**Glue dispensing robot cell: product brief**

**Who and why**
- Makers of solar modules and electrical enclosures glue boxes by hand. Beads vary, and presses are forgotten.
- They order several cells for a new line and move them when products change.

**Product**
- A six-axis robot arm on a stand with two work tables. It lays a bead of glue, then presses a box onto it.
- Cabinet, glue pump and fence come separately.

**Targets**
- 200 cells a year.
- Payload 16 kg with the head, centre of mass up to 100 mm ahead of the flange. Reach 1.56 m to the wrist centre.
- Bead round 260 × 140 mm, then a press of at least 150 N; 20 s a box.
- Repeats within ±0.2 mm at the nozzle.
- Stand, tables and floor fixings within 3.5 × 1.2 m; at most 900 kg; moved as one unit.
- Table tops 600 to 750 mm above the floor.
- Floors up to 15 mm out of level.
- Restarts without re-referencing after six months without mains.

**Must fit**
- Trays 700 × 780 mm with a 2 mm rim, located by a hole and a slot for 16 mm pins, 680 mm apart. One table is fitted out for them; the buyer equips the other.
- Tool flange ISO 9409-1-50-4-M6.
- Glue and air at 6 bar; concrete floor.

**Conditions**
- Two shifts indoors, dust and glue drips.
- ISO 10218-1 for the arm.

**Cost**
- At most €35,000 to build, without cabinet.
- At most €90,000 for all moulds, patterns and dies.

**Shop and suppliers**
- Our shop machines, welds and assembles. Within reach are moulders, forges, gear cutters, sheet-metal shops, foundries for sand and pressure casting, extruders, printers, platers and painters.

## Design

**What the arm has to hold up**

The worst static case is the arm stretched out level. I estimate 36 kg for the upper arm, 43 kg for elbow and forearm with their motors, 9 kg for the wrist, and take the full 16 kg payload. Their centres lie about 0.34, 0.75, 1.38 and 1.66 m from the shoulder axis, so the sum is 83 kg·m, or 820 N·m. A 2.5 kW servo of 11.9 N·m through a 111:1 cycloidal reducer at 0.8 efficiency gives about 1,055 N·m continuously, and the reducer allows 2,695 N·m at peak.

Axis 3 sees about 245 N·m against 412 N·m rated. At axis 5 the payload asks 16 × 9.81 × 0.26 = 41 N·m, and I estimate 4 more for the tilting wrist itself, against 52.

Reach sets the links. The shoulder stands 160 mm out from axis 1, the upper arm is 680 mm, and the forearm is 700 mm long with a 170 mm offset: 160 + 680 + √(700² + 170²) = 1,560 mm.

For repeatability I want play only where a large ratio divides it. Axes 1 to 3 get cycloidal reducers and axes 4 to 6 strain-wave units, and belts and bevels sit on their input sides. Plain planetary boxes would cost less, but their play would appear undivided at the nozzle.

**One frame under arm and tables**

A pedestal bolted to the floor with loose tables would be lighter, but every move would lose the taught points. So two 100 × 100 × 4 mm tubes run under everything, with six cross tubes.

The tipping load comes from swinging the upright arm. Peak torque accelerates it with about 2.5 kN at the shoulder, 0.98 m above the floor; 2,695 + 2,500 × 0.98 makes about 5 kN·m. The 273 × 8 mm column has a section modulus of 429 cm³, so it sees 12 MPa. It is chosen for stiffness, and eight gussets at each end lead the load into its plates.

Column height follows from the work. The nozzle tip hangs 290 mm below the flange axis, and the rest buttons stand 691 mm above the floor. Flange and wrist therefore work at about 981 mm with the hand level. I put the shoulder at 979 mm, where the arm reaches farthest.

For uneven floors, each of eight feet is locked between nuts on an M16 stud. The stud stands in a separate floor plate, which two anchors pull flat onto the concrete. Anchors straight through a raised foot would pull across air and bend it.

The table tops are open frames of 40 mm tube under 6 mm sheet. The left one carries pins, rests and four toggle clamps. The right one has the same holes and one rest button.

**Driving the wrist from behind the elbow**

Motors 4 to 6 weigh 7.4 kg. In the wrist they would add over 50 N·m to both axis 2 and axis 3 and crowd the head. I place them behind the elbow and run three shafts, one inside another, through the forearm. The price is three belts, six bevel gears and a careful assembly.

Axis 6 at 450°/s and 50:1 turns the 10 mm centre shaft at 3,750 rpm. I estimate that it would whirl near 2,600 rpm if held only at its ends. Two bearings inside the middle shaft should lift that above 6,000 rpm; this needs a test. Shims set the bevel meshes; the two in the wrist housing are checked through its open nose before it is capped.

Axis 1 uses a hollow reducer with its motor to one side, through a 28:92 spur pair. Motor cables rise through the middle in a 52 mm bore, and about a metre of slack in the base takes the twist. Glue, air and head signals stay outside in two conduits, so they can be replaced without opening a joint. Each has a free loop of over 1.8 m past axis 1, where I reckon 1.65 m is needed.

All six motors have brakes. Axes 1 to 3 also have fixed stops: a tipping rocker allows axis 1 its full turn, and steel pins in polyurethane sleeves meet cast lugs on axes 2 and 3.

**A head that does both jobs**

Changing tools between bead and press would eat into the 20 s, so one 12 mm aluminium plate carries needle valve, press and camera. Pressing with the arm itself would need force control. A 24 V electric cylinder simply stalls at 187 N and is rated for 170 N. Its line lies 211 mm from axis 5, which asks 187 × 0.211 = 39.5 N·m of the rated 52. When it presses down, the head's weight works the other way.

The needle shuts at the nozzle, so little glue is left to drip. Air opens it; air and a spring close it.

**Shapes for 200 a year**

The tooling limit decides the links. Seven castings share €90,000, about €12,900 each. I expect that to pay for wooden patterns and core boxes, but not for pressure dies. Milling hollow links from solid would waste most of each block.

Base and carousel are ductile iron, since no drive has to lift them. The five castings beyond the shoulder are aluminium A356. Sand asks for draft, a parting plane through each shape, about 3 mm to machine off and walls of about 10 mm in the large links.

Frame parts are sawn tube and laser-cut plate, joined by fillet welds; the pedestal head is faced afterwards. Shafts are ground bar, solid or hollow, with keyseats. The gears that drive axis 1 are hobbed in 42CrMo4. Motors, reducers, bearings, mitre gears and clamps are bought.

**Putting it together and reaching it again**

The skid is welded and levelled, and the pedestal dropped onto two dowels. Axis 1 is built with the base and bolted down, then come motor 1, reducer 2, upper arm and elbow. Forearm and wrist are built aside with their shafts and joined at the elbow's neck. Each belt behind the elbow is led onto its pulley through a hatch; the motor then slides out to tension it. The hatches keep dust off the belts afterwards. Split clamps open for hose changes, and the encoder cell is changed from outside.

**Check against the brief**

- Payload: the drives hold it at full stretch, by estimated masses; bearings and stiffness are to be tested.
- Reach: met, 1,560 mm.
- Press: met, 170 N rated.
- 20 s a box: to be tested. An 800 mm bead at 100 mm/s takes 8 s; glue flow is unproven.
- Repeatability: to be tested. Play in the axis 1 spur pair alone gives 0.32 / 92 / 36.75 × 1,754 = 0.17 mm of lost motion at full stretch. The reducers' own lost motion reaches the nozzle undivided, and must be added from their data sheets before release.
- Size: met, 3,095 × 1,080 mm over table tops and floor plates, without supply hoses.
- Mass: met by estimate, roughly 800 kg.
- Moved as one unit: the frame allows it; balance on the forks, with the arm folded, is to be tested. There are no lifting eyes, but a forklift can reach under both beams from the side, with a fork outside each pair of middle feet. The beams stand 55 mm off the floor, the studs raise them to 55 + 18 = 73 mm, and forks are about 45 mm thick.
- Table height: met, 681 mm.
- Floor: met; the studs allow 4 mm down and 18 mm up. The anchors' pull on the concrete is still to be worked out.
- Six months off: met by calculation. Even at 60 µA for each of six encoders, a fresh 2.4 Ah cell lasts 6,700 h, about nine months.
- Trays and tool flange: met. The 16 mm pins stand 680 mm apart, the clamps' feet leave 748 mm for the tray's 700, and the flange has four M6 on a 50 mm circle.
- Glue and air at 6 bar: the connections are there; tightness is to be tested.
- Two shifts: not shown; the life of reducers, bearings, belts and conduits has to be calculated for the 20 s cycle.
- Dust and drips: belts and gears are enclosed; to be tested.
- ISO 10218-1: to be assessed with the cabinet.
- Cost: not costed; the €35,000 and the €90,000 both need suppliers' prices before release. Sand patterns, tube frame and bought reducers serve it.

Weak spots that stay open: with this head, some angles of axis 6 shorten axis 5's range, since the press or the tool plate would meet the forearm. The conduits limit the sum of axes 4 and 6 to one turn each way. The controller must enforce both limits, and the buyer has yet to be asked whether the smaller range will do. A stop pin is replaced after a crash at full speed; whether pin and lug can stop the arm then must be calculated first. Reducer flanges must be checked against suppliers' drawings before any casting is drilled.

design.py (build123d, millimetres) builds the pieces and their assembly, and ends with product, the parts list, where each made piece names the folder of its shop programs. Its other words: bodies: what moves as one, the first standing still; joins: how the copies of a body hold; joints: a tree, each at 0 in the pose drawn; stops: copies that meet at the end of a range; couples: gears, screws, belts and cables; followers: pushed along until they touch; cables: drawn only; order: each copy with the way it comes from, and how far; show: about six seconds of the product at work; pushed: stays until it is moved on; yearly: how many are made in a year; spec: the ratings, loads, sizes and flows of such a product; drives: what moves each axis; tools: tool points with their payload. Part 1 of 5:

FILE: design.py
"""Six-axis dispensing arm, 16 kg and 1.56 m, on a pedestal and a welded skid with two fixture tables."""

import math
from bisect import bisect
from collections import namedtuple
from functools import cache
from itertools import accumulate

from build123d import *


# ---------------------------------------------------------------- axes
SHOULDER_OUT, SHOULDER_UP = 160, 412  # axis 2 from axis 1 and from the foot
UPPER_ARM, ELBOW_OFFSET, FOREARM, HAND = 680, 170, 700, 160
POSE = (-126, 8, 10, -52, -28, 48)
RANGES = ((-270, 90), (-60, 130), (-170, 80), (-350, 350), (-130, 130), (-350, 350))

# ---------------------------------------------------------------- skid, tables, pedestal
BEAM, BEAM_WALL, SKID_START, SKID_LENGTH, SKID_WIDTH, SKID_LIFT = 100, 4, -1315, 2805, 780, 55
SKID_TOP = SKID_LIFT + BEAM
CROSS_AT = (-1265, -765, -350, 350, 765, 1440)  # the right end carries its table as the left does
FOOT_PAD, FOOT_LENGTH, FOOT_T, FEET_AT, FOOT_REACH = 160, 190, 20, (-1230, -330, 330, 1405), 495
JACK_OUT, JACK_LENGTH, FLOOR_T = 460, 90, 15  # each foot is levelled and locked between two nuts, on an M16 stud in its floor plate
ANCHORS_AT = [(-55, 55), (55, 55)]  # each plate reaches out past its foot, where two M16 anchors draw it flat onto the floor
DECK_LENGTH, DECK_T, DECK_HOLES = 800, 20, [(x, y) for x in (-300, 300) for y in (-290, 290)]
DECK_CLAMP_AT = (360, 290)  # anchors the conduits behind the pedestal
TRAY_LENGTHS, TRAY_T, TRAY_START, TRAY_HOLES = (600, 775), 10, 715, [(x, y) for x in (280, 445) for y in range(-320, 321, 160)]
TUBE, TUBE_WALL, TUBE_CAP, TABLE_WIDTH, LEG, MID_RAIL_UP, RIB_AT = 40, 2, (3, 12), 660, 470, 290, 125
TABLES_AT, TABLE_TOP_WIDTH, TOP_T = (-1025, 1200), SKID_WIDTH + 2 * TUBE, 6
CLAMPS_AT, CLAMP_HOLES = [(x, y) for x in (-395, 395) for y in (-300, 300)], [(x, y) for x in (-14, 14) for y in (-14, 14)]
CLAMP_REACH, REST, NEXT_REST = 62, (18, 10), 110  # a rest stands under each clamp's spindle, and another beside it
RESTS_AT = [(0, -375), (0, 375), (-320, 0), (320, 0), *[(x - math.copysign(CLAMP_REACH, x), y - math.copysign(step, y)) for step in (0, NEXT_REST) for x, y in CLAMPS_AT]]
PINS_AT, PIN = [(310, -340), (310, 340)], (16, 45)  # they enter a hole and a slot of the work
PLINTH, PLATE_T, PLINTH_BOLTS, COLUMN_D, COLUMN_WALL, COLUMN_H = 500, 20, 440, 273, 8, 350
GUSSET_T, GUSSETS, LOWER_GUSSET, UPPER_GUSSET, GUSSET_LAND = 10, 8, (100, 190), (68, 135), 10
HEAD_PLATE_T, HEAD_PLATE_RAW, HEAD_PLATE_MIDDLE, COLUMN_HOLE = 22, 25, 340, 60  # faced after welding, but for the middle, which the base does not touch
MOUNT_DOWEL, DOWEL_SLOT, PLINTH_DOWELS, BASE_DOWELS = 12, 16, [(-220, 110), (220, -110)], [(-192, 100), (192, -100)]
FOOT_UP = SKID_TOP + DECK_T + PLATE_T + COLUMN_H + HEAD_PLATE_T

# ---------------------------------------------------------------- standard parts
PITCH = {3: 0.5, 4: 0.7, 5: 0.8, 6: 1, 8: 1.25, 10: 1.5, 12: 1.75, 14: 2, 16: 2, 20: 2.5}
CLEAR = {3: 3.4, 4: 4.5, 5: 5.5, 6: 6.6, 8: 9, 10: 11, 12: 13.5, 14: 15.5, 16: 17.5, 20: 22}
HEAD = {3: (5.5, 2.5), 4: (7, 3), 5: (8.5, 4), 6: (10, 5), 8: (13, 6), 10: (16, 8), 12: (18, 10), 14: (21, 12), 16: (24, 14), 20: (30, 17)}
WASHERS, THIN_NUT, FULL_NUT = {5: (5.3, 10, 1), 8: (8.4, 16, 1.6), 16: (17, 30, 3)}, (24, 8), (24, 14.8)  # the nuts are M16
BEARINGS = {6700: (10, 15, 4), 6800: (10, 19, 5), 6804: (20, 32, 7), 6806: (30, 42, 7), 6816: (80, 100, 10), "idler": (15, 28, 10), "nose": (10, 16, 4)}
Key = namedtuple("Key", "size seat hub length")  # DIN 6885 A, a tight fit (P9) in shaft and hub; the tubes take the size that their walls allow
BEVEL_KEY, PULLEY_KEY, HOLLOW_KEY, TUBE_KEY = Key(3, 1.8, 1.4, 8), Key(3, 1.8, 1.4, 14), Key(2, 1.2, 1, 8), Key(2, 1.2, 0.9, 14)
SnapRing = namedtuple("SnapRing", "d groove width thick")  # flat snap rings: SW on a shaft, SB in a bore
SW_10, SW_15, SW_20, SB_16, GROOVE_PLAY = SnapRing(10, 9.5, 1.3, 1), SnapRing(15, 14.4, 1.75, 1.2), SnapRing(20, 19.2, 1.75, 1.2), SnapRing(16, 16.5, 1.7, 1), 0.1
LEAD, SLIP, TIGHT, SNUG, LIGHT, FLAT = 0.5, 0.04, 0.06, 0.02, 0.01, 0.5  # lead-in; slip fit, press fit, fit of an outer ring or dowel, fit of a thin ring; depth of a set screw's flat
DRAFT, STOCK, FLAT_WIDTH, RUBBER_TIGHT = 1.5, 3, 6, 0.2
FLOAT = 0.5  # room beside the outer ring of a floating bearing
WARM_TIGHT = 0.025  # fit of an outer ring that turns under load in aluminium
MARK = (5, 7)  # each joint has a reamed hole in both its links; a gauge with two pins enters them only at the joint's zero

Bolts = namedtuple("Bolts", "pcd m n")
Reducer = namedtuple("Reducer", "out_d case_d flange_d length flange_from flange_to lip bore case_bolts out_bolts ratio dowel", defaults=[0])
R1 = Reducer(176, 210, 250, 72, 30, 53, 8, 89, Bolts(233, 10, 14), Bolts(142, 12, 9), 36.75)
R2 = Reducer(150, 182, 244, 67, 18, 43, 6, 40, Bolts(226, 12, 12), Bolts(122, 12, 12), 111)
R3 = Reducer(118, 145, 190, 62, 18, 40, 6, 36, Bolts(175, 8, 16), Bolts(72, 14, 6), 121)
R4 = Reducer(76, 92, 124, 52, 14, 28, 6, 44, Bolts(109, 5, 8), Bolts(62, 5, 8), 81)
R5 = Reducer(56, 72, 93, 40, 18, 28, 4, 26, Bolts(82, 5, 8), Bolts(42, 6, 8), 100, 8)  # a dowel takes the place of its first output screw
R6 = R5._replace(out_bolts=R5.out_bolts._replace(m=4), ratio=50, dowel=0)
OUTPUT_DOWEL_LENGTH = 20

# Servo motors with brake and absolute encoder: z = 0 is the flange face, the shaft points to +z
Motor = namedtuple("Motor", "square flange length pilot pilot_h bolts shaft shaft_l key")
M_2500 = Motor(130, 12, 230, 110, 6, Bolts(145, 8, 4), 22, 58, 6)
M_1000 = M_2500._replace(length=200)
M_750 = Motor(80, 8, 150, 70, 3, Bolts(90, 5, 4), 19, 35, 6)
M_400 = Motor(60, 7, 130, 50, 3, Bolts(70, 4, 4), 14, 30, 5)

# ---------------------------------------------------------------- base, from its foot
BASE_SQUARE, BASE_FLANGE, BASE_BOLTS, BASE_R, BASE_H, BASE_WALL = 420, 25, 350, 196, 240, 11
R1_UP, PILOT_DEPTH, WEB_UNDER, WEB_SPOT, WEB_RELIEF = 162, 4, 138, 172, 92
BAY_WIDTH, BAY_FACE, BAY_H, WINDOW, WINDOW_UP = 250, 229, 140, (200, 88), 72  # connector bay
PANEL, PANEL_T, PANEL_SCREWS = (236, 122), 5, [(x, y) for x in (-90, 0, 90) for y in (-53, 53)]
Socket = namedtuple("Socket", "at flange pitch hole m")
POWER_SOCKET = Socket((-28, 21), (140, 43), (130, 32), (112, 35), 4)  # bulkhead housing of a heavy-duty connector, size 24 B
SIGNAL_SOCKET = Socket((72, -18), (41, 41), (31.8, 31.8), 33, 3)  # MIL-DTL-5015 box mount, shell 22
SOCKET_FLANGE, SOCKET_BACK, SOCKET_FRONT, SIGNAL_BARREL, EARTH_AT = 4, 16, 24, 31.75, (-36, 36)
BATTERY_AT, BATTERY_SCREWS, BATTERY_CASE, CELL, CELL_FROM, CELL_LEAD_AT = (-2, -23), 86, (21, 76, 18), (14.5, 50.5), -35, 27  # an ER14505 cell, changed from outside
GROMMET_HOLE, DRAIN_UNION, DRAIN_UNION_AT = 12, (10, 1), (72, 28)  # the grease outlet of axis 1 is piped to the panel
BOARD, BOARD_AT, BOARD_SCREWS, STANDOFF = (96, 36, 1.6), (-44, -23), [(x, y) for x in (-43, 43) for y in (-13, 13)], 10
BOARD_RADIUS, BOARD_SUPPLY, BOARD_BATTERY, BOARD_OUTPUTS = 2, (-31, -11), (14, -11), [(x, 11) for x in range(-30, 31, 12)]
SLEEVE_D, SLEEVE_BORE, SLEEVE_LENGTH = 60, 52, 170
INDEX, INDEX_FACE, INDEX_UP, INDEX_SCREWS = (38, 12, 2), 188, 222, [(-14, 0), (14, 0)]  # the plate round the zero mark of axis 1
# Stop of axis 1: a lug under the carousel tips a rocker over, onto one flank of its pocket or the other, and so ends the turn 2 degrees past each limit
ROCKER_OUT, ROCKER_UP, ROCKER_LENGTH, ROCKER_R, ROCKER_T, ROCKER_LEAN, ROCKER_PIN, ROCKER_HOLE = 154, 170, 53, 11, 20, 40, (10, 60), 10.2
ROCKER_BLOCK, ROCKER_BLOCK_TOP, ROCKER_FLOOR = (104, 50), 198, 156
TURN_LUG_SPAN, TURN_LUG_HALF, TURN_LUG_UP = (138, 168), 14, (202, 210)  # its underside, and the top of its bevels, which lie flat on the rocker

# ---------------------------------------------------------------- conduit clamps
HARNESS_CONDUIT, ARCH_CONDUIT, LOOP_CONDUIT, POWER_CABLE, SIGNAL_CABLE, CAROUSEL_BUNDLE, ELBOW_BUNDLE, HARNESS_GRIP = 40, 32, 40, 26, 18, 22, 20, 44
RIB_WIDTH, RIBS_AT, CONDUIT_RIB, CABLE_RIB = 2, (-6, 0, 6), 1.5, 0.4  # ribs in each bore sit in a conduit's corrugations, or bite into a sheath
CLAMP_PITCH, CLAMP_DEEP, CLAMP_HIGH = 54, 26, 56
Clamp = namedtuple("Clamp", "width bores screws")  # a block in two like halves; each bore is its place, diameter and rib
ARM_BLOCK = Clamp(164, [(-CLAMP_PITCH, ARCH_CONDUIT, CONDUIT_RIB), (0, HARNESS_CONDUIT, CONDUIT_RIB), (CLAMP_PITCH, LOOP_CONDUIT, CONDUIT_RIB)], [(0, -CLAMP_PITCH / 2), (0, CLAMP_PITCH / 2)])
DECK_BLOCK = Clamp(164, [(-CLAMP_PITCH, LOOP_CONDUIT, CONDUIT_RIB), (0, ARCH_CONDUIT, CONDUIT_RIB), (33, POWER_CABLE, CABLE_RIB), (68, SIGNAL_CABLE, CABLE_RIB)], [(0, -CLAMP_PITCH / 2), (0, 53)])
BASE_BLOCK, BASE_BLOCK_OUT = Clamp(72, [(0, HARNESS_GRIP, CONDUIT_RIB)], [(0, -28), (0, 28)]), 119
HOLDER_UP, LEAD_CLAMP_UP, HOLDER_HALF, HOLDER_WALL, HOLDER_EARS, HOLDER_SLIT = 34, {"carousel": 42, "forearm": 24}, 11, 6, (16, 10), 2
GRIP_FROM, GRIP_LENGTH = 13, 12  # in an end fitting, a rubber grip beyond the conduit's end holds each lead
FITTING_END = GRIP_FROM + GRIP_LENGTH + RIB_WIDTH
HARNESS_LEADS = [(-14, 0, 11), (-13, -11, 7), (-1, 13, 11), (-12, 11, 7), (10, 0, 18), (-2, -13, 12)]  # place in the grip, and diameter
LOOP_LEADS, GLUE_HOSE = [(8, -6, 10), (10, 5, 8), (-8, 8, 5), (0, 10, 8), (-8, -6, 6)], 10

# ---------------------------------------------------------------- carousel, from the foot; y runs along axis 2
RIM_R, CHEEK_R, CHEEK_FACE, MOTOR_2_FACE, MOTOR_2_SPOT = 196, 150, 106, -15, 178
CAROUSEL_SEAT = R1_UP + R1.flange_to
GEAR_MODULE, GEAR_TEETH, PINION_TEETH, GEAR_UP, GEAR_WIDTH, GEAR_BOLTS, GEAR_BORE = 2, 92, 28, 248, 18, Bolts(100, 5, 8), 70
BACKLASH = 0.08  # of the module
MOTOR_1_OUT, MOTOR_1_UP = GEAR_MODULE * (GEAR_TEETH + PINION_TEETH) / 2, GEAR_UP + M_2500.shaft_l
GEAR_BEARING_UP, SEAL = 270, (60, 75, 8)
OUTRIGGER_SCREWS, OUTRIGGER, OUTRIGGER_T = [(-110, 80), (-110, 98)], (30, 192), 8
LEAD_CLAMP_AT, LEAD_BEND_UP = (0, -80, 297), 296  # grips the leads of motors 1 and 2, which leave axis 1 in one bend that starts in the sleeve
BUFFER, BUFFER_STUD, BUFFER_2_R, BUFFER_3_R, STOP_R = (40, 22), (20, 24), 172, 135, 16
PLUG, PLUG_DOWN, FILL_1_AT, DRAIN_1_AT = (10, 1), 78, (-135, 74), (0, 42)  # a grease inlet and an outlet for each of axes 1 to 3

# ---------------------------------------------------------------- upper arm, from axis 2
ARM_INNER, OUTPUT_FACE, ARM_PARTING, ARM_OUTER, HUB_FLOOR, ARM_WALL = 110, 125, 183, 243, 20, 11
HUBS = ((0, 132, R2, 248), (UPPER_ARM, 108, R3, 190))  # along the arm, radius, reducer, recess for its screw heads
HUB_RELIEF, HUB_PLATE_T = 6, 10  # width of the cast recess round the grease hole of each hub, and the plate that shuts it
HUB_OPENING, HUB_COVER, HUB_COVER_T, HUB_SCREWS = 156, 188, 3, Bolts(172, 5, 8)
ARM_ROWS = [(30, 112, 125, 235, 4), (110, 104, 121, 240, 4), (200, 83, 124, 255, 4), (330, 71, 131, 264, 4),
            (450, 68, 131, 264, 4), (570, 77, 122, 242, 4), (650, 88, 125, 228, 4)]  # along, half width, inner, outer, fullness
CLAMP_PADS, CLAMP_FORWARD, CLAMP_FACE = (215, 470), 22, 266

# ---------------------------------------------------------------- elbow and forearm, from the point of axis 4 above axis 3
DRUM_R, MOTOR_3_FACE, MOTOR_3_SPOT, ELBOW_BACK, ELBOW_FRONT, NECK_R, NECK_PILOT, NECK_BOLTS = 112, -70, 196, -10, 270, 88, 110, Bolts(154, 8, 8)
NECK_PLAY, NECK_DOWEL = 0.1, 8
GREASE_LIP = (60, 14)  # opening and depth of the lip behind motor 3
ELBOW_ROWS = [(-13, -56, 136, -112, 68, 4), (50, -125, 132, -107, 70, 4), (110, -150, 113, -92, 73, 3.2),
              (170, -124, 97, -84, 77, 2.6), (225, -96, 89, -85, 84, 2.15), (273, -88, 88, -88, 88, 2)]  # along, low, high, right, left, fullness
BELT_CENTRES, MOTOR_5_ANGLE, BELT_ROOM, BULKHEAD = 85, 62, (8, 44), 46
MOTORS_AT = ((0, BELT_CENTRES), (-BELT_CENTRES * math.sin(math.radians(MOTOR_5_ANGLE)), BELT_CENTRES * math.cos(math.radians(MOTOR_5_ANGLE))), (0, 0))
BACK_T, BACK_SCREWS, BACK_DOWELS = 15, [(49, 20), (28, -44), (-50, -30), (-58, 102), (50, 90)], [(50, 55), (-72, -10)]
BACK_OUTLINE = [(58, -55, 25), (58, 129, 20), (-58, 129, 20), (-112, 82, 15), (-112, -5, 20), (-55, -55, 25)]
Hatch = namedtuple("Hatch", "at size window screws")
BELT_HATCH = Hatch((26, 75, 50), (60, 140), (38, 112), [(x, z) for x in (-22, 22) for z in (-63, 63)])
SIDE_HATCH = Hatch((20.5, -114, 40), (60, 92), (46, 64), [(x, z) for x in (-22, 22) for z in (-39, 39)])  # over the pulley of motor 5
HATCHES, HATCH_T = (BELT_HATCH, SIDE_HATCH), 3
SIDE_BOSS_AT, SIDE_BOSS_FACE, SIDE_HOLDER_LEAN = (225, 0), 92, 25  # holds the looped conduit beyond its bow over axis 3
TOP_BOSSES = (((190, 0, 100), 8), ((70, 0, 133), 6))  # face and thread: one holds the end of the harness conduit, one the leads beyond it
SPACER_D, SPACER_H, COUPLING = 80, 44, (32, 40)
PULLEY_TEETH, PULLEY_FACE, PULLEY_LEAD, PULLEY_RIM, BELT = 30, 11, 1, (1.5, 2), (9, 1.7)
GROOVE_DEPTH, GROOVE_R, GROOVE_FLANK, GROOVE_TIP = 2.2, 1.6, 6, 0.5  # HTD 5M: depth, root radius, flank angle, tip radius
PULLEY_D = {30: 46.6, 24: 37.1}
BELT_5_AT, BELT_4_AT, MOTOR_SHIFT = -8, 18, (4, 2)  # motors 4 and 5 slide so far in to take their belts, and out to tension them
NUT_PLATES, NUT_PLATE_T, NUT_PLATE_HOLE, NUT_POCKET = (74, 59), 4, 51, 7  # their screws draw on these, behind the motor plate
FOREARM_FLANGE, FOREARM_TIP, TIP_R, R4_AT, TIP_WALL = 16, 533, 66, 521, 14
TIP_JOINT, TIP_COLLAR, TIP_PILOT, TIP_PCD, TIP_DOWEL = R4_AT - TIP_WALL, 12, 94, 120, 5  # the wrist comes off here, by seven screws and a dowel
PAD_AT, PAD, PAD_UP, PAD_SCREWS = 440, (76, 44), 70, [(x, y) for x in (-26, 26) for y in (-11, 11)]
SHELF, SHELF_T, SHELF_DROP = (300, 505, -58, 72), 4, 100
HOLDER_AT, JUNCTION_AT, VALVE_AT = (318, 24), (345, -28), (478, 8)
OUTER_SHAFT, MIDDLE_SHAFT, INNER_SHAFT = (30, 25, 27, 515), (20, 14.2, -8, 678), (10, 0, -37, 690)  # outside, bore, from, to
SEAT_DEPTH = 88  # of the ground bearing seat in each end of the middle shaft
# The bearings on the seats' shoulders lift the inner shaft's whirling speed from 2,600 to over 6,000 rpm
STEADIES_AT = (MIDDLE_SHAFT[2] + SEAT_DEPTH - BEARINGS[6700][2], MIDDLE_SHAFT[3] - SEAT_DEPTH)
# Two more carry its gear and locate it: their outer rings lie between a shoulder and a snap ring, their inner rings between a snap ring and the gear's shim
NOSE_SEAT_DEPTH, HOLLOW_RECESS = 10, (24, 2.5)  # the hollow gear stops on a snap ring in its recess
NOSE_SHOULDER = MIDDLE_SHAFT[3] - NOSE_SEAT_DEPTH
NOSE_RETAINER = NOSE_SHOULDER + 2 * BEARINGS["nose"][2]

# ---------------------------------------------------------------- wrist, from its centre
BELL_R, WRIST_NECK_R, NOSE_R, NOSE, CAP, NECK_BEARINGS = 62, 26, 34, 38, (55, 7), (-43, -92)
R5_OUT, TRUNNION_FACE = 79, -36
Bevel = namedtuple("Bevel", "module teeth face hub back screw screw_at spiral bore key key_at")
BEVEL_SMALL = Bevel(1.25, 20, 5.5, 20, 21, 4, 18, 0, INNER_SHAFT[0], BEVEL_KEY, 16)
BEVEL_HOLLOW = Bevel(1.5, 32, 8, 32, 42, 4, 35, 35, MIDDLE_SHAFT[0], HOLLOW_KEY, 37)
BEVEL_LARGE = Bevel(1.5, 32, 8, 22, 35, 4, 31, -35, 10, BEVEL_KEY, 30)
NECK_SEAL, CROSS_SEAL, INNER_SEAL, OIL_PLUGS_AT = (20, 32, 5), (10, 16, 4), (10, 15, 3), (14, 96)  # both gear cases hold oil
CARTRIDGE_D, CARTRIDGE_SPAN, SHIM_T, GUIDE_T = 30, (22, 58), 1, 1
Flange = namedtuple("Flange", "d start thick bolts")  # of a cartridge, which is screwed to its casting and sealed by an O-ring on its spigot
TRUNNION_FLANGE, SIDE_FLANGE = Flange(54, -TRUNNION_FACE, 7, Bolts(43, 4, 4)), Flange(46, CARTRIDGE_SPAN[1] - 6, 6, Bolts(37, 3, 4))
CARTRIDGE_RING, CARTRIDGE_GROOVE = (27.5, 1.5), (27.6, 30.5, 32.5)  # the groove's floor, start and end
SIDE_SHAFT_AT, WRIST_TEETH, WRIST_PULLEY, FLANGE_T = 80, 24, (22, 19, 16), 14  # the pulley's hub, length and set screw
IDLER_AT, IDLER_THROW, IDLER_COLLAR, IDLER_LENGTH, IDLER_FLATS = (40, 20.6), 2.5, 2.5, 16, (13, 2)  # an eccentric idler tensions the wrist belt
IDLER_RETAINER = IDLER_COLLAR + BEARINGS["idler"][2]
R6_OUT = HAND - FLANGE_T
BARREL_R, BELT_CHEEK_R, BELT_CHEEK_FACE, COVER_H, COVER_WALL = 48, (42, 35), -CARTRIDGE_SPAN[1], 25, 3
COVER_SCREWS = [(-35, 0), (12, 33), (12, -33), (66, 29), (66, -29), (109, 0)]
STRAP_FACE, STRAP_T, STRAP_R, STRAP_END = 62, 28, 53, (92, 24)
STRAP_SCREWS, STRAP_DOWELS = [(x, z) for x in (78, 102) for z in (-12, 12)], [(76, 0), (104, 0)]
ISO_FLANGE, ISO_PILOT, ISO_BOLTS, ISO_DOWEL = 63, 31.5, Bolts(50, 6, 4), 6  # ISO 9409-1-50-4-M6

# ---------------------------------------------------------------- head, from the flange face: y to the right, z up
HEAD_T = 12
HEAD_OUTLINE = [(34, -166, 8), (34, 45, 10), (-40, 108, 10), (-100, 108, 8), (-100, 76, 6), (-205, 76, 8), (-205, 0, 8), (-104, 0, 8), (-96, -166, 8)]
PRESS_AT, PRESS_SQUARE, PRESS_LENGTH, PRESS_STROKE, PRESS_SCREWS = (-32, 38), 78, 186, 50, [(y, z) for y in (-50, -192) for z in (14, 62)]
PRESS_ROD, PRESS_PAD = (10, 104), (48, 34)
DOSE_AT, DOSE_BODY, DOSE_SCREWS, INLET_UP, LIFT = (-58, -165), (44, 54, 85), [(y, z) for y in (-18, 18) for z in (16, 60)], 38, 3
BARREL_LENGTH, NOZZLE_LENGTH, NEEDLE_D, ACTUATOR, ACTUATOR_SCREWS = 100, 24, 4, 40, [(-14, -14), (14, 14)]
FILTER, FILTER_SCREWS, FILTER_INLET, REGULATOR_AT = (56, 42, 40), [(0, -14), (0, 14)], (12, 23), (-80, -18)  # the filter sits on the valve's side, port on port
GLUE_HOLDER_AT, LOOP_HOLDER_UP = (-8, -42), 25
POST_AT, POST, POST_SCREWS = (-72, 84), (36, 16, 54), [(-9, 12), (9, 12)]
HOOD_PIVOT, HOOD_TILT, HOOD_WALL, CAMERA_SCREWS = 42, 13, 2.5, (-85, -60)
HOOD_ROWS = [(-125, 25, 34, 78), (-60, 30, 27, 88), (10, 33, 22, 93), (60, 32, 22, 93)]  # along, half width, low, high, from the pivot


# ================================================================ modelling helpers
WAYS = {"+X": (1, 0, 0), "-X": (-1, 0, 0), "+Y": (0, 1, 0), "-Y": (0, -1, 0), "+Z": (0, 0, 1), "-Z": (0, 0, -1)}


def facing(way, x=0, y=0, z=0):
    """A place at (x, y, z) whose own z points that way; its own x points up, or along x if it is upright."""
    return Plane((x, y, z), x_dir=(1, 0, 0) if way[1] == "Z" else (0, 0, 1), z_dir=WAYS[way]).location


def around(bolts, z=0):
    """The places of a bolt circle."""
    return [Rot(0, 0, (k + 0.5) * 360 / bolts.n) * Pos(bolts.pcd / 2, 0, z) for k in range(bolts.n)]


def corners(pitch, z=0):
    return [Pos(x * pitch / 2, y * pitch / 2, z) for x in (-1, 1) for y in (-1, 1)]


def outline(points, plane=Plane.XZ):
    """A closed sketch through (u, v) or (u, v, corner radius)."""
    with BuildSketch(plane) as sketch:
        with BuildLine():
            Polyline(*[p[:2] for p in points], close=True)
        make_face()
        for u, v, radius in (p for p in points if len(p) > 2):
            fillet(sketch.vertices().sort_by_distance((u, v, 0))[0], radius)
    return sketch.sketch


def eased(points, edge=LEAD):
    """The half section of a turned piece, drawn anticlockwise, with its square outer corners chamfered."""
    out = []
    for a, b, c in zip(points[-1:] + points[:-1], points, points[1:] + points[:1]):
        back, on = Vector(a) - Vector(b), Vector(c) - Vector(b)
        square = b[0] > 0 and abs(back.dot(on)) < 1e-6 and on.cross(back).Z > 0 and min(back.length, on.length) >= 2.5 * edge
        out += [tuple(Vector(b) + v.normalized() * edge)[:2] for v in (back, on)] if square else [b]
    return out


def round_body(points):
    """The solid of a half section (radius, z) about z."""
    with BuildPart() as part:
        revolve(outline(points), Axis.Z)
    return part.part


def rod(d, start, end, bore=0):
    return round_body([(bore / 2, start), (d / 2, start), (d / 2, end), (bore / 2, end)])


def hull(discs, plane=Plane.XY):
    """The taut outline round discs (u, v, radius), listed anticlockwise; one with a negative radius presses it in from outside."""
    ways = [math.atan2(b[1] - a[1], b[0] - a[0]) - math.acos((a[2] - b[2]) / math.dist(a[:2], b[:2])) for a, b in zip(discs, discs[1:] + discs[:1])]
    rim = lambda disc, angle: (disc[0] + disc[2] * math.cos(angle), disc[1] + disc[2] * math.sin(angle))
    with BuildSketch(plane) as sketch:
        with BuildLine():
            for k, disc in enumerate(discs):
                wrap = (ways[k] - ways[k - 1]) % math.tau - math.tau * (disc[2] < 0)
                ThreePointArc(rim(disc, ways[k - 1]), rim(disc, ways[k - 1] + wrap / 2), rim(disc, ways[k]))
                Line(rim(disc, ways[k]), rim(discs[(k + 1) % len(discs)], ways[k]))
        make_face()
    return sketch.sketch


def rounded(width, height, radius, place=Location()):
    with BuildSketch(Plane(place)) as sketch:
        RectangleRounded(width, height, radius)
    return sketch.sketch


def oblong(length, width):
    with BuildSketch() as sketch:
        SlotOverall(length, width)
    return sketch.face()


def boss(d, start, end, draft=2):
    """A round cast boss along z that is d across at its end."""
    return round_body([(0, start), (d / 2 + (end - start) * math.tan(math.radians(draft)), start), (d / 2, end, 2), (0, end)])


# Holes start on the face at the current places and run along -z.
def bore(d, depth):
    add(rod(d, -depth, 0), mode=Mode.SUBTRACT)


def reamed(d, depth):
    add(rod(d, -depth, 0), mode=Mode.SUBTRACT)


def zero_mark():
    add(rod(MARK[0], -MARK[1], 0), mode=Mode.SUBTRACT)


def threaded(m, depth, pitch=None):
    """A thread that runs right through."""
    add(rod(m, -depth, 0), mode=Mode.SUBTRACT)


def seat(d, depth):
    """A fitted bore with a lead-in."""
    add(round_body([(0, -depth), (d / 2, -depth), (d / 2, -LEAD), (d / 2 + LEAD, 0), (0, 0)]), mode=Mode.SUBTRACT)


def tapped(m, depth, pitch=None):
    """A blind thread, with the tap drill three pitches deeper."""
    pitch = pitch or PITCH[m]
    core, end = (m - pitch) / 2, depth + 3 * pitch
    add(round_body([(0, -end), (core, -end), (core, -depth), (m / 2, -depth), (m / 2, 0), (0, 0)]), mode=Mode.SUBTRACT)


def sunk(m, depth):
    """A clearance hole with a counterbore that hides a cap screw's head."""
    r, step = math.ceil(HEAD[m][0] + 1) / 2, m + 0.5
    add(round_body([(0, -depth), (CLEAR[m] / 2, -depth), (CLEAR[m] / 2, -step), (r, -step), (r, 0), (0, 0)]), mode=Mode.SUBTRACT)


def slot(length, width, depth, lead=0):
    """A slot with round ends, along x."""
    add(Solid.extrude(oblong(length, width), (0, 0, -depth)), mode=Mode.SUBTRACT)
    if lead:
        add(Solid.extrude_taper(-oblong(length + 2 * lead, width + 2 * lead), (0, 0, -lead), 45), mode=Mode.SUBTRACT)


def dowel_holes(first, second, depth):
    """In an underside: a fitted hole, and a slot that points at it and so takes up any error in the dowels' pitch."""
    with Locations(facing("-Z", *first)):
        seat(MOUNT_DOWEL + SLIP, depth)
    with Locations(Plane(second, x_dir=Vector(first) - Vector(second), z_dir=WAYS["-Z"]).location):
        slot(DOWEL_SLOT, MOUNT_DOWEL + SLIP, depth, LEAD)


def skim(d, height=8):
    """Machines a round face: takes off what stands above it."""
    add(rod(d, 0, height), mode=Mode.SUBTRACT)


def skim_flat(width, length, radius, height):
    """The same for a face with four sides."""
    add(Solid.extrude(rounded(width, length, radius).face(), (0, 0, height)), mode=Mode.SUBTRACT)


def set_screw_hole(m, z, radius):
    with Locations(facing("+X", radius, 0, z)):
        threaded(m, radius)


def spanner_flats(across, start, end):
    with Locations(*[(0, side * across, (start + end) / 2) for side in (-1, 1)]):
        Box(2 * across, across, end - start, mode=Mode.SUBTRACT)


def keyway(width, top, start, end):
    with Locations((0, top / 2, (start + end) / 2)):
        Box(width, top, end - start, mode=Mode.SUBTRACT)


def keyseat(d, key, z, turn=0):
    with Locations(Rot(0, 0, turn) * facing("+Y", 0, d / 2, z)):
        slot(key.length, key.size, key.seat)


def key_top(motor):
    return motor.shaft / 2 + motor.key / 2 - 0.2  # DIN 6885 hub depth


def for_motor(motor):
    """Width and top of the keyway in a hub on this motor."""
    return motor.key, key_top(motor)


def for_key(key, d):
    """The same for a key in a shaft of diameter d."""
    return key.size, d / 2 + key.hub


def flank(module, teeth, backlash, steps=5):
    """(radius, half angle of the tooth) from root to tip of a 20 degree involute."""
    pitch = module * teeth / 2
    base, root, tip = pitch * math.cos(math.radians(20)), pitch - 1.25 * module, pitch + module
    involute = lambda r: math.tan(math.acos(base / r)) - math.acos(base / r)
    half = lambda r: (math.pi * module / 2 - backlash) / (2 * pitch) + involute(pitch) - involute(max(r, base))
    return [(r, half(r)) for r in (root + (tip - root) * k / steps for k in range(steps + 1))]


def spur_outline(module, teeth, z=0):
    side = flank(module, teeth, BACKLASH * module)
    point = lambda r, angle: Vector(r * math.cos(angle), r * math.sin(angle), z)
    edges = []
    for k in range(teeth):
        mid, step = k * math.tau / teeth, math.tau / teeth
        up, down = [point(r, mid - a) for r, a in side], [point(r, mid + a) for r, a in side[::-1]]
        edges += [Edge.make_spline(up), Edge.make_three_point_arc(up[-1], point(side[-1][0], mid), down[0]), Edge.make_spline(down),
                  Edge.make_three_point_arc(down[-1], point(side[0][0], mid + step / 2), point(side[0][0], mid + step - side[0][1]))]
    return Face(Wire(edges))


def groove_side(teeth, inset=0):
    """One side of the tooth space on +x of a timing pulley, or a line so far off it: foot, flank, middle and end of the tip; then the centres of root and tip."""
    r, along, across = PULLEY_D[teeth] / 2, Vector(1, 0).rotate(Axis.Z, GROOVE_FLANK), Vector(0, 1).rotate(Axis.Z, GROOVE_FLANK)
    root = Vector(r - GROOVE_DEPTH + GROOVE_R, 0)
    tip = root + across * (GROOVE_R + GROOVE_TIP)
    run = math.sqrt((r - GROOVE_TIP) ** 2 - tip.dot(across) ** 2) - tip.dot(along)
    tip += along * run
    foot = root + across * (GROOVE_R - inset)
    return [foot, foot + along * run, *(tip + way.normalized() * (GROOVE_TIP + inset) for way in (tip.normalized() - across, tip))], root, tip


def pulley_outline(teeth):
    side, root, _ = groove_side(teeth)
    other, step = [Vector(p.X, -p.Y) for p in side], 360 / teeth
    tooth = [Edge.make_three_point_arc(*other[:0:-1]), Edge.make_line(other[1], other[0]), Edge.make_three_point_arc(other[0], root - Vector(GROOVE_R, 0), side[0]),
             Edge.make_line(*side[:2]), Edge.make_three_point_arc(*side[1:]),
             Edge.make_three_point_arc(side[3], Vector(PULLEY_D[teeth] / 2, 0).rotate(Axis.Z, step / 2), other[3].rotate(Axis.Z, step))]
    return Face(Wire([edge.rotate(Axis.Z, k * step) for k in range(teeth) for edge in tooth]))


def meshed(place, teeth, mate, mate_teeth):
    """The place of a gear, turned about its axis until it meshes with its mate."""
    def toward(a, b):
        p = (a.inverse() * b * Pos(0, 0, 10)).position
        return math.degrees(math.atan2(p.Y, p.X))
    return place * Rot(0, 0, toward(place, mate) - (0.5 - toward(mate, place) * mate_teeth / 360) % 1 * 360 / teeth)


def section(x, u0, u1, w0, w1, n, mid):
    """A full oval across X: u0 to u1 wide on the parting at w = mid, with draft toward w0 and w1."""
    u, half, edges = (u0 + u1) / 2, (u1 - u0) / 2, []
    for high in (w1 - mid, w0 - mid):
        lean = math.tan(math.radians(DRAFT)) * abs(high)
        turns = [k * math.pi / 400 for k in range(401)]
        rise = [abs(math.sin(t)) ** (2 / n) if 0 < k < 400 else 0 for k, t in enumerate(turns)]
        fine = [Vector(x, u + (half - lean * r) * math.copysign(abs(math.cos(t)) ** (2 / n), math.cos(t)), mid + high * r) for t, r in zip(turns, rise)]
        run = [0, *accumulate((b - a).length for a, b in zip(fine, fine[1:]))]
        spots = [(bisect(run, s := run[-1] * k / 12) - 1, s) for k in range(1, 12)]
        points = [fine[0], *(fine[i] + (fine[i + 1] - fine[i]) * ((s - run[i]) / (run[i + 1] - run[i])) for i, s in spots), fine[-1]]
        ways = [Vector(0, -lean, way * high).normalized() * (run[-1] / 12) for way in (1, -1)]
        edges.append(Edge.make_spline(points, ways, parameters=list(range(13)), scale=False))
    return Wire(edges)


def between(rows, x):
    """The row at x, on curves that pass through the given rows and never overshoot them."""
    rates = [[(v - u) / (b[0] - a[0]) for u, v in zip(a, b)] for a, b in zip(rows, rows[1:])]
    slopes = [rates[0], *([2 * p * q / (p + q) if p * q > 0 else 0 for p, q in zip(a, b)] for a, b in zip(rates, rates[1:])), rates[-1]]
    k = min(max(bisect([r[0] for r in rows], x) - 1, 0), len(rows) - 2)
    h = rows[k + 1][0] - rows[k][0]
    t = (x - rows[k][0]) / h
    return [(1 + 2 * t) * (1 - t) ** 2 * a + t * (1 - t) ** 2 * h * p + t * t * (3 - 2 * t) * b + t * t * (t - 1) * h * q for a, b, p, q in zip(rows[k], rows[k + 1], slopes[k], slopes[k + 1])]


def flowing(rows, mid, plane, wall=0, span=None):
    """A smooth solid along the plane's X through rows (x, u0, u1, w0, w1, n); with a wall, the room inside it."""
    start, end = span or (rows[0][0], rows[-1][0])
    count = max(round((end - start) / 40), 3)
    cuts = [between(rows, start + (end - start) * k / count) for k in range(count + 1)]
    return Solid.make_loft([plane * section(x, u0 + wall, u1 - wall, w0 + wall, w1 - wall, n, mid) for x, u0, u1, w0, w1, n in cuts])


# ================================================================ castings: each is a skin, less its rooms, then machined
SHOULDER = Pos(SHOULDER_OUT, 0, SHOULDER_UP)
AXIS_3 = Pos(0, 0, -ELBOW_OFFSET)
ALONG_Y = facing("+Y")
ALONG_X = facing("+X")
FLIP, TURN_OVER = Rot(180, 0, 0), Rot(0, 180, 0)


def stop_places(limits, radius, down=False):
    """Where a link's two stop lugs stand: 2 degrees beyond the buffer at each end of the range."""
    past = 2 + math.degrees((BUFFER[0] / 2 + STOP_R) / radius)
    return [Rot(0, 180 - a if down else a, 0) * Pos(0, 0, radius - 13) * ALONG_Y for a in (limits[0] - past, limits[1] + past)]


def stop_lug(start=0):
    return round_body([(0, start - 14), (STOP_R - 8, start - 11, 4), (STOP_R + 3.5, start), (STOP_R, CHEEK_FACE - 3, 3), (0, CHEEK_FACE - 3)])


def turn_lug():
    """Hangs under the carousel, with draft both ways from y = 0."""
    (inside, outside), (low, high) = TURN_LUG_SPAN, TURN_LUG_UP
    flat = TURN_LUG_HALF - (high - low) * math.tan(math.radians(ROCKER_LEAN))
    with BuildPart() as part:
        loft([outline([(inside + lean, z), (outside - lean, z), (outside - lean, 244), (126, 244), (126, 222 + lean), (inside + lean, 217 + lean)], Plane.XZ.offset(-y))
              for y, z in ((-TURN_LUG_HALF, high), (-flat, low), (0, low - 0.5), (flat, low), (TURN_LUG_HALF, high)) for lean in [abs(y) / 20]], ruled=True)
    return part.part


def rocker_pocket():
    """Clear of the rocker's hub, and above that as wide as the rocker leans."""
    lean, draft = math.radians(ROCKER_LEAN), math.tan(math.radians(DRAFT))
    across = lambda z: 2 * ((z - ROCKER_UP) * math.tan(lean) + ROCKER_R / math.cos(lean))
    knee, top = ROCKER_UP + 2, ROCKER_BLOCK_TOP + 1
    with BuildPart() as part:
        for z, length in ((ROCKER_FLOOR, across(knee) - 2), (knee, across(knee)), (top, across(top))):
            with BuildSketch(Plane((0, ROCKER_OUT, z))):
                Rectangle(length, ROCKER_T + 2 + 2 * draft * (z - ROCKER_FLOOR))
        loft(ruled=True)
    return part.part


def reducer_room(r, recess, depth):
    """The steps that a core leaves for a reducer's flange and pilot, as (radius, y) from inside out."""
    step = OUTPUT_FACE - r.flange_to + STOCK
    return [(r.case_d / 2 - STOCK - 1, depth, 3), (r.case_d / 2 - STOCK - 1, step), (recess / 2 - STOCK, step), (recess / 2 - STOCK, CHEEK_FACE + 40), (0, CHEEK_FACE + 40)]


def machine_reducer_seat(axis, r, recess):
    with Locations(axis * facing("+Y", y=CHEEK_FACE)):
        skim(*((2 * CHEEK_R - 4, 100) if r is R2 else (2 * DRUM_R + 10,)))
        seat(recess, CHEEK_FACE - OUTPUT_FACE + r.flange_to)
    with Locations(axis * facing("+Y", y=OUTPUT_FACE - r.flange_to)):
        seat(r.case_d, r.length - r.flange_to + 1)
        with Locations(*around(r.case_bolts)):
            tapped(r.case_bolts.m, 23 if r is R2 else 20)


def machine_motor_seat(place, motor, depth):
    with Locations(place):
        seat(motor.pilot, motor.pilot_h + 2)
        with Locations(*around(motor.bolts)):
            tapped(motor.bolts.m, depth)


RECESS_2, RECESS_3 = R2.flange_d + 8, R3.flange_d + 6


@cache
def base_skin():
    top, pad = BASE_H + STOCK, R1_UP + PILOT_DEPTH + STOCK
    with BuildPart() as part:
        revolve(outline([(0, -STOCK), (BASE_R + 9, -STOCK), (BASE_R + 8, BASE_FLANGE - STOCK - 1), (BASE_R - 0.5, BASE_FLANGE - STOCK + 1, 7), (BASE_R - 6, top), (BASE_R - 6 - BASE_WALL, top), (BASE_R - 10 - BASE_WALL, 155, 8),
                         (R1.out_d / 2 + 20, 155, 6), (R1.out_d / 2 + 12, pad), (0, pad)]), Axis.Z)
        extrude(rounded(BASE_SQUARE, BASE_SQUARE, 32, Pos(0, 0, -STOCK)), BASE_FLANGE, taper=2)
        extrude(rounded(BAY_WIDTH + 8, 150, 16, Pos(0, BAY_FACE + 6 - 75, -STOCK)), BAY_H + STOCK, taper=DRAFT)
        with Locations(*corners(BASE_BOLTS)):
            add(boss(40, 10, BASE_FLANGE + STOCK))
        for side in (-1, 1):  # two ribs flank each foot bolt
            for turn in range(0, 360, 90):
                place = Rot(0, 0, turn + 45) * Pos(0, side * 40, 0)
                loft([rounded(84, 16, 5, place * Pos(204, 0, 18)), rounded(22, 11, 4, place * Pos(178, 0, 84))], ruled=True)
        extrude(rounded(*ROCKER_BLOCK, 8, Pos(0, ROCKER_OUT + 1, 150)), ROCKER_BLOCK_TOP - 150, taper=DRAFT)
        add(rocker_pocket(), mode=Mode.SUBTRACT)
    return part.part


@cache
def base_rooms():
    inside = BASE_R - BASE_WALL
    with BuildPart() as part:
        revolve(outline([(0, -45), (inside, -45), (inside, -STOCK), (inside - 4, 141, 8), (WEB_SPOT / 2 + 8, 141, 3), (WEB_SPOT / 2, WEB_UNDER - STOCK),
                         (SLEEVE_D / 2 - STOCK, WEB_UNDER - STOCK), (SLEEVE_D / 2 - STOCK, R1_UP - 5), (WEB_RELIEF / 2, R1_UP - 5, 2), (WEB_RELIEF / 2, 200), (0, 200)]), Axis.Z)
        extrude(rounded(BAY_WIDTH - 18, 130, 8, Pos(0, BAY_FACE - 11 - 65, -45)), BAY_H + 45 - BASE_WALL, taper=1)
        extrude(rounded(CLAMP_DEEP + 8, BASE_BLOCK.width + 4, 8, BASE_BLOCK_PLACE * Pos(0, 0, -5)), 5 + STOCK, taper=10, mode=Mode.SUBTRACT)
    return part.part


def make_base():
    with BuildPart() as part:
        add(base_skin())
        add(base_rooms(), mode=Mode.SUBTRACT)
        with Locations(facing("-Z")):
            skim_flat(BASE_SQUARE + 8, 2 * BAY_FACE + 20, 10, STOCK + 1)
        with Locations(facing("-Z", z=WEB_UNDER)):
            skim(WEB_SPOT + 12)
        with Locations(Pos(0, 0, BASE_H)):
            skim(2 * BASE_R)
        with Locations(Pos(0, 0, R1_UP + PILOT_DEPTH)):
            skim(R1.out_d + 32)
            seat(R1.out_d, PILOT_DEPTH)
        with Locations(facing("-Z", z=WEB_UNDER)):
            seat(SLEEVE_D, R1_UP - WEB_UNDER)
            with Locations(*around(R1.out_bolts)):
                bore(CLEAR[R1.out_bolts.m], R1_UP - WEB_UNDER)
        with Locations(facing("-Z", *DRAIN_1_AT, WEB_UNDER)):
            threaded(PLUG[0], R1_UP - WEB_UNDER, PLUG[1])
        with Locations(facing("-Z", *EARTH_AT, WEB_UNDER)):
            tapped(6, 11)
        with Locations(*corners(BASE_BOLTS, BASE_FLANGE)):
            skim(44)
            bore(CLEAR[20], BASE_FLANGE)
        dowel_holes(*BASE_DOWELS, 16)
        with Locations(BASE_BLOCK_PLACE):
            skim_flat(CLAMP_DEEP + 14, BASE_BLOCK.width + 10, 10, STOCK + 1)
            with Locations(*BASE_BLOCK.screws):
                tapped(6, 11)
        with Locations(ROCKER_PLACE * Pos(0, 0, BASE_R - 4 - ROCKER_OUT)):
            reamed(ROCKER_PIN[0] - SNUG, ROCKER_PIN[1] + 4)
        with Locations(INDEX_PLACE):
            skim_flat(2 * INDEX[0], INDEX[1] + 4, 6, 4)
            zero_mark()
            with Locations(*INDEX_SCREWS):
                tapped(3, 5)
        with Locations(PANEL_PLACE):
            skim_flat(BAY_WIDTH + 20, BAY_H + 30, 10, 10)
            with Locations(*PANEL_SCREWS):
                threaded(5, 15)
        with Locations(PANEL_PLACE * Pos(0, 0, -14)):
            skim_flat(*WINDOW, 12, 14)
    return part.part


PANEL_PLACE = Plane((0, BAY_FACE, WINDOW_UP), x_dir=(-1, 0, 0), z_dir=(0, 1, 0)).location
INDEX_PLACE = Plane((0, -INDEX_FACE, INDEX_UP), x_dir=(1, 0, 0), z_dir=(0, -1, 0)).location
BASE_BLOCK_PLACE = Plane((-BASE_BLOCK_OUT, 0, WEB_UNDER), x_dir=(0, -1, 0), z_dir=(0, 0, -1)).location
ROCKER_PLACE = facing("+Y", 0, ROCKER_OUT, ROCKER_UP)
MOTOR_1_PLACE = Pos(-MOTOR_1_OUT, 0, MOTOR_1_UP)
MOTOR_2_PLACE = SHOULDER * facing("-Y", y=MOTOR_2_FACE)
MOTOR_3_PLACE = AXIS_3 * facing("-Y", y=MOTOR_3_FACE)
MOTOR_1_PAD = (150, 196, -MOTOR_1_OUT - 1, 18)  # machined area: width, length, middle


@cache
def carousel_skin():
    """Parted at y = 0: a domed disc, the cheek that holds reducer 2, and a cowl under motor 2."""
    cowl = [(0, CHEEK_R, 0), (-18, 141, 3), (-36, 120, 6), (-55, 86, 11), (-69, 45, 17)]  # y, radius, rise of its lowest point
    pad = [(-72, 112, 0, 44), (-62, 130, 0, 62), (0, 136, 0, 66), (62, 130, 0, 62), (112, 56, 10, 58)]  # y, width, shift, height
    with BuildPart() as part:
        revolve(outline([(0, CAROUSEL_SEAT - STOCK), (132, CAROUSEL_SEAT - STOCK), (136, 236, 6), (RIM_R, 245, 3), (RIM_R, 265, 6), (150, 272, 20), (112, 299, 20), (0, 304)]), Axis.Z)
        with Locations(SHOULDER * ALONG_Y):
            add(round_body([(0, 0), (CHEEK_R, 0), (CHEEK_R - 3, CHEEK_FACE + STOCK), (0, CHEEK_FACE + STOCK)]))
        with BuildPart():
            for y, radius, rise in cowl:
                drop = CHEEK_R - radius - rise
                with BuildSketch(Plane(SHOULDER * facing("+Y", 0.15 * drop, y, -drop))):
                    Circle(radius)
            loft()
            with Locations(MOTOR_2_PLACE):
                add(round_body([(0, STOCK), (MOTOR_2_SPOT / 2, STOCK), (MOTOR_2_SPOT / 2 + 5, 70), (0, 70)]), mode=Mode.SUBTRACT)
        loft([outline([(70 + d, 250), (188 - d, 250 + d / 4), (258 - d, 303), (160, 340), (50 + d, 312)], Plane.XZ.offset(-y)) for y, d in ((-42, 16), (2, 0), (CHEEK_FACE - 8, 16))], ruled=True)
        loft([rounded(h, w, 6, facing("+Y", shift - MOTOR_1_OUT, y, 280 if h > 50 else 276)) for y, w, shift, h in pad], ruled=True)
        with Locations(*[SHOULDER * p for p in stop_places(RANGES[1], BUFFER_2_R)]):
            add(stop_lug())
        with Locations(*[facing(way, 174, 0, 254) for way in ("-Y", "+Y")]):  # a lug on the rim, on each side of the cowl
            add(boss(18, 20, 118))
        add(turn_lug())
    return part.part


@cache
def carousel_rooms():
    pilot, low = R1.case_d / 2 - STOCK - 1, CAROUSEL_SEAT - 45
    with BuildPart() as gears:
        revolve(outline([(0, low), (pilot, low), (pilot, 245, 3), (144, 249, 4), (144, 259, 4), (100, 274, 4), (96, 284, 6), (66, 284, 4), (60, GEAR_BEARING_UP - STOCK), (33, GEAR_BEARING_UP - STOCK), (33, 328), (0, 328)]), Axis.Z)
        with Locations(MOTOR_1_PLACE):
            add(round_body([(0, -62), (36, -62, 4), (36, -20, 4), (51, -14, 3), (51, 40), (0, 40)]))
        extrude(hull([(-138, 20, 22), (-80, 20, 18), (-88, 76, 14), (-128, 68, 16)], Plane.XY.offset(256)), 23)  # lightens the pad of motor 1
    with BuildPart() as shoulder:
        with Locations(SHOULDER * ALONG_Y):
            add(round_body([(0, -55), (51, -55), (51, 9, 3), (135, 9, 10), (135, 52, 10), *reducer_room(R2, RECESS_2, 52)]))
        extrude(hull([(128, 300, 14), (162, 294, 17), (198, 305, 12)], Plane.XZ.offset(-20)), 52)  # lightens the cowl
    return gears.part, shoulder.part

def make_carousel():
    with BuildPart() as part:
        add(carousel_skin())
        add(carousel_rooms(), mode=Mode.SUBTRACT)
        with Locations(facing("-Z", z=CAROUSEL_SEAT)):
            skim(270, 24)
            seat(R1.case_d, R1.length - R1.flange_to + 2)
            with Locations(*around(R1.case_bolts)):
                tapped(R1.case_bolts.m, 20)
        with Locations(facing("-Z", z=GEAR_BEARING_UP)):
            skim(132, STOCK + 1)
            seat(BEARINGS[6816][1] + SNUG, BEARINGS[6816][2] + FLOAT)  # H7: the outer ring floats
            bore(92, BEARINGS[6816][2] + 1)
        with Locations(facing("-Z", z=GEAR_BEARING_UP + BEARINGS[6816][2] + 1)):
            seat(*SEAL[1:])
        machine_reducer_seat(SHOULDER, R2, RECESS_2)
        with Locations(Pos(*MOTOR_1_PAD[2:], MOTOR_1_UP)):
            skim_flat(*MOTOR_1_PAD[:2], 20, 12)
        machine_motor_seat(MOTOR_1_PLACE, M_2500, 18)
        with Locations(MOTOR_2_PLACE):
            skim(MOTOR_2_SPOT, 40)
        machine_motor_seat(MOTOR_2_PLACE, M_2500, 16)
        with Locations(*[Pos(*p, MOTOR_1_UP) for p in OUTRIGGER_SCREWS]):
            tapped(6, 12)
        with Locations(MOTOR_2_PLACE * Pos(-PLUG_DOWN, 0)):
            threaded(PLUG[0], 26, PLUG[1])
        with Locations(Pos(*FILL_1_AT, MOTOR_1_UP)):
            threaded(PLUG[0], 28, PLUG[1])
        with Locations(LEAD_CLAMP_AT):
            skim(22)
            tapped(6, 8)
        with Locations(facing("-Y", 0, -RIM_R, 254), SHOULDER * facing("-X", 2 - CHEEK_R, CHEEK_FACE - 10)):
            zero_mark()
    return part.part


ARM_PLANE = Plane((0, 0, 0), x_dir=(0, 0, 1), z_dir=(0, 1, 0))
ARM_BEAM = [(s, -half, half, inner, outer, n) for s, half, inner, outer, n in ARM_ROWS]
BUFFERS_AT = (BUFFER_2_R, UPPER_ARM - BUFFER_3_R)


@cache
def upper_arm_skin():
    """Parted at y = ARM_PARTING: a bowed beam between two hubs."""
    inner, outer, floor = ARM_INNER - STOCK, ARM_OUTER + STOCK, OUTPUT_FACE - PILOT_DEPTH - STOCK
    with BuildPart() as part:
        add(flowing(ARM_BEAM, ARM_PARTING, ARM_PLANE))
        for along, radius, _, recess in HUBS:
            with Locations(facing("+Y", z=along)):
                add(round_body([(0, floor), (recess / 2 - STOCK - 1, floor), (recess / 2 - STOCK, inner), (radius - 2.5, inner), (radius, ARM_PARTING),
                                (radius - 1.5, outer - 24, 20), (radius - 13, outer), (0, outer)]))
        with Locations(*[facing("-Y", z=s) for s in BUFFERS_AT]):
            add(boss(BUFFER[0] + 2, -ARM_INNER - 32, -inner))
        for along in CLAMP_PADS:
            extrude(rounded(38, 84, 14, facing("+Y", CLAMP_FORWARD, ARM_PARTING + 10, along)), CLAMP_FACE + STOCK - ARM_PARTING - 10, taper=DRAFT)
    return part.part


@cache
def upper_arm_rooms():
    floor, web = OUTPUT_FACE + HUB_FLOOR + STOCK, (OUTPUT_FACE + 3, OUTPUT_FACE + HUB_FLOOR - 3)
    with BuildPart() as part:
        add(flowing(ARM_BEAM, ARM_PARTING, ARM_PLANE, ARM_WALL, (100, UPPER_ARM - 70)))
        for along, radius, r, _ in HUBS:
            relief = r.bore / 2 + HUB_RELIEF
            with Locations(facing("+Y", z=along)):
                add(round_body([(0, ARM_INNER - 25), (relief, ARM_INNER - 25), (relief, web[0], 2), (r.bore / 2, web[0]), (r.bore / 2, web[1]), (relief, web[1], 2), (relief, floor), (radius - ARM_WALL - 2, floor, 8), (radius - ARM_WALL - 1, ARM_OUTER - 16, 14), (HUB_OPENING / 2, ARM_OUTER - 16),
                                (HUB_OPENING / 2, ARM_OUTER + 45), (0, ARM_OUTER + 45)]))
    return part.part


def hub_plate_d(r):
    return r.out_bolts.pcd + 2 * r.out_bolts.m + 4


def make_upper_arm():
    with BuildPart() as part:
        add(upper_arm_skin())
        add(upper_arm_rooms(), mode=Mode.SUBTRACT)
        for along, radius, r, recess in HUBS:
            with Locations(facing("-Y", 0, ARM_INNER, along)):
                skim(2 * radius + 4)
                seat(recess, OUTPUT_FACE - PILOT_DEPTH - ARM_INNER)
            with Locations(facing("-Y", 0, OUTPUT_FACE - PILOT_DEPTH, along)):
                seat(r.out_d, PILOT_DEPTH)
                with Locations(*around(r.out_bolts)):
                    bore(CLEAR[r.out_bolts.m], HUB_FLOOR + 10)
            with Locations(facing("+Y", 0, OUTPUT_FACE + HUB_FLOOR, along)):
                skim(hub_plate_d(r) + 2, STOCK + 1)
            with Locations(facing("+Y", 0, ARM_OUTER, along)):
                skim(2 * radius - 10, STOCK + 1)
                with Locations(*around(HUB_SCREWS)):
                    tapped(HUB_SCREWS.m, 10.5)
            with Locations(facing("-X", 1 - radius, OUTPUT_FACE + 10, along)):
                zero_mark()
        with Locations(*[facing("-Y", 0, ARM_INNER, s) for s in BUFFERS_AT]):
            skim(BUFFER[0] + 8)
            threaded(BUFFER_STUD[0], BUFFER_STUD[1] + 6)
        for along in CLAMP_PADS:
            with Locations(facing("+Y", CLAMP_FORWARD, CLAMP_FACE, along)):
                skim(90)
                with Locations((0, -CLAMP_PITCH / 2), (0, CLAMP_PITCH / 2)):
                    tapped(6, 11)
    return part.part


ELBOW_PLANE = Plane((0, 0, 0), x_dir=(1, 0, 0), z_dir=(0, -1, 0))
ELBOW_BODY = [(x, low, high, -left, -right, n) for x, low, high, right, left, n in ELBOW_ROWS]
HATCH_PLACES = [Pos(h.at) * Rot(math.copysign(90, -h.at[1]), 0, 0) for h in HATCHES]
SIDE_BOSS_PLACE = facing("+Y", SIDE_BOSS_AT[0], SIDE_BOSS_FACE, SIDE_BOSS_AT[1])


@cache
def elbow_skin():
    """Parted at y = 0: the drum of axis 3, and the body that sweeps from the wrist motors to the forearm."""
    back, front = MOTOR_3_FACE - STOCK, CHEEK_FACE + STOCK
    with BuildPart() as part:
        add(flowing(ELBOW_BODY, 0, ELBOW_PLANE))
        with Locations(MOTOR_3_PLACE):
            add(round_body([(0, 0), (MOTOR_3_SPOT / 2 - 2, 0), (MOTOR_3_SPOT / 2, 60), (0, 60)]), mode=Mode.SUBTRACT)
        with Locations(AXIS_3 * ALONG_Y):
            add(round_body([(0, back), (DRUM_R - 18, back), (DRUM_R - 1.5, back + 40, 30), (DRUM_R, 1), (DRUM_R - 3, front), (0, front)]))
        for place, start in zip(stop_places(RANGES[2], BUFFER_3_R, True), (56, 0)):  # the first lug stands on the body, the second on the drum
            with Locations(AXIS_3 * place):
                add(stop_lug(start))
        with Locations(*[at for at, _ in TOP_BOSSES]):
            add(boss(22, -16, STOCK))
        for h, place in zip(HATCHES, HATCH_PLACES):
            extrude(rounded(h.size[0] + 4, h.size[1] + 6, 12, place * Pos(0, 0, -38)), 38 + STOCK, taper=2)
        with Locations(SIDE_BOSS_PLACE):
            add(boss(30, -22, STOCK))
    return part.part


@cache
def elbow_rooms():
    wall, mouth, lip = 10, NECK_PILOT / 2 - STOCK, MOTOR_3_FACE + GREASE_LIP[1]
    with BuildPart() as dry:
        add(flowing(ELBOW_BODY, 0, ELBOW_PLANE, wall, (BULKHEAD + 16, ELBOW_FRONT - 28)))
        add(flowing(ELBOW_BODY, 0, ELBOW_PLANE, wall + 2, BELT_ROOM))
        with Locations(AXIS_3 * ALONG_Y):
            add(rod(2 * DRUM_R - 4, -130, 130), mode=Mode.SUBTRACT)
        extrude(hull([(*MOTORS_AT[k], 31) for k in (2, 0, 1)], Plane.YZ.offset(ELBOW_BACK - 40)), 40 + BELT_ROOM[0] - ELBOW_BACK + 4)
        with Locations(ALONG_X):
            add(rod(36, BELT_ROOM[1] - 4, BULKHEAD + 20))
            add(rod(2 * mouth, ELBOW_FRONT - 32, ELBOW_FRONT + 45))
        for h, place in zip(HATCHES, HATCH_PLACES):
            extrude(rounded(*h.window, 5, place * Pos(0, 0, -42)), 75)
    with BuildPart() as drum:
        with Locations(AXIS_3 * ALONG_Y):
            add(round_body([(0, MOTOR_3_FACE - 25), (51, MOTOR_3_FACE - 25), (51, lip, 2), (GREASE_LIP[0] / 2, lip), (GREASE_LIP[0] / 2, MOTOR_3_FACE + 26), (88, MOTOR_3_FACE + 26, 6), (DRUM_R - 13, -20, 20), (DRUM_R - 13, 56, 8), *reducer_room(R3, RECESS_3, 56)]))
    return dry.part, drum.part


def make_elbow_housing():
    with BuildPart() as part:
        add(elbow_skin())
        add(elbow_rooms(), mode=Mode.SUBTRACT)
        machine_reducer_seat(AXIS_3, R3, RECESS_3)
        with Locations(MOTOR_3_PLACE):
            skim(MOTOR_3_SPOT, 60)
        machine_motor_seat(MOTOR_3_PLACE, M_1000, 20)
        with Locations(MOTOR_3_PLACE * Pos(-PLUG_DOWN, 0)):
            threaded(PLUG[0], 30, PLUG[1])
        with Locations(facing("-X", ELBOW_BACK, -20, 45)):
            skim_flat(204, 210, 10, 8)
        with Locations(*[facing("-X", ELBOW_BACK, y, z) for y, z in BACK_SCREWS]):
            tapped(6, 13.5)
        with Locations(*[facing("-X", ELBOW_BACK, y, z) for y, z in BACK_DOWELS]):
            reamed(8 - SNUG, 12)
        with Locations(facing("-X", BULKHEAD)):
            skim(54, STOCK + 1)
            seat(BEARINGS[6806][1] + LIGHT, BEARINGS[6806][2] + FLOAT)
        with Locations(facing("+X", ELBOW_FRONT)):
            skim(2 * NECK_R + 10)
            seat(NECK_PILOT, 8)
            with Locations(*around(NECK_BOLTS)):
                tapped(NECK_BOLTS.m, 21)
            with Locations((0, NECK_BOLTS.pcd / 2)):
                reamed(NECK_DOWEL - SNUG, 12)
        for h, place in zip(HATCHES, HATCH_PLACES):
            with Locations(place):
                skim_flat(h.size[0] + 10, h.size[1] + 10, 10, 6)
                with Locations(*h.screws):
                    tapped(4, 9)
        with Locations(SIDE_BOSS_PLACE):
            skim(38)
            tapped(8, 10)
        for at, m in TOP_BOSSES:
            with Locations(at):
                skim(26, STOCK + 1)
                tapped(m, 9)
        with Locations(AXIS_3 * facing("-X", 2 - DRUM_R, CHEEK_FACE - 10)):
            zero_mark()
    return part.part


PAD_PLACE = facing("+X", PAD_UP, 0, PAD_AT)
TIP_BACK, TIP_NECK_R, TIP_GROOVE = TIP_JOINT - TIP_COLLAR, 54.5, 10
TIP_DOWEL_AT, *TIP_SCREWS = [Rot(0, 0, angle) * Pos(TIP_PCD / 2, 0) for angle in range(0, 360, 45)]
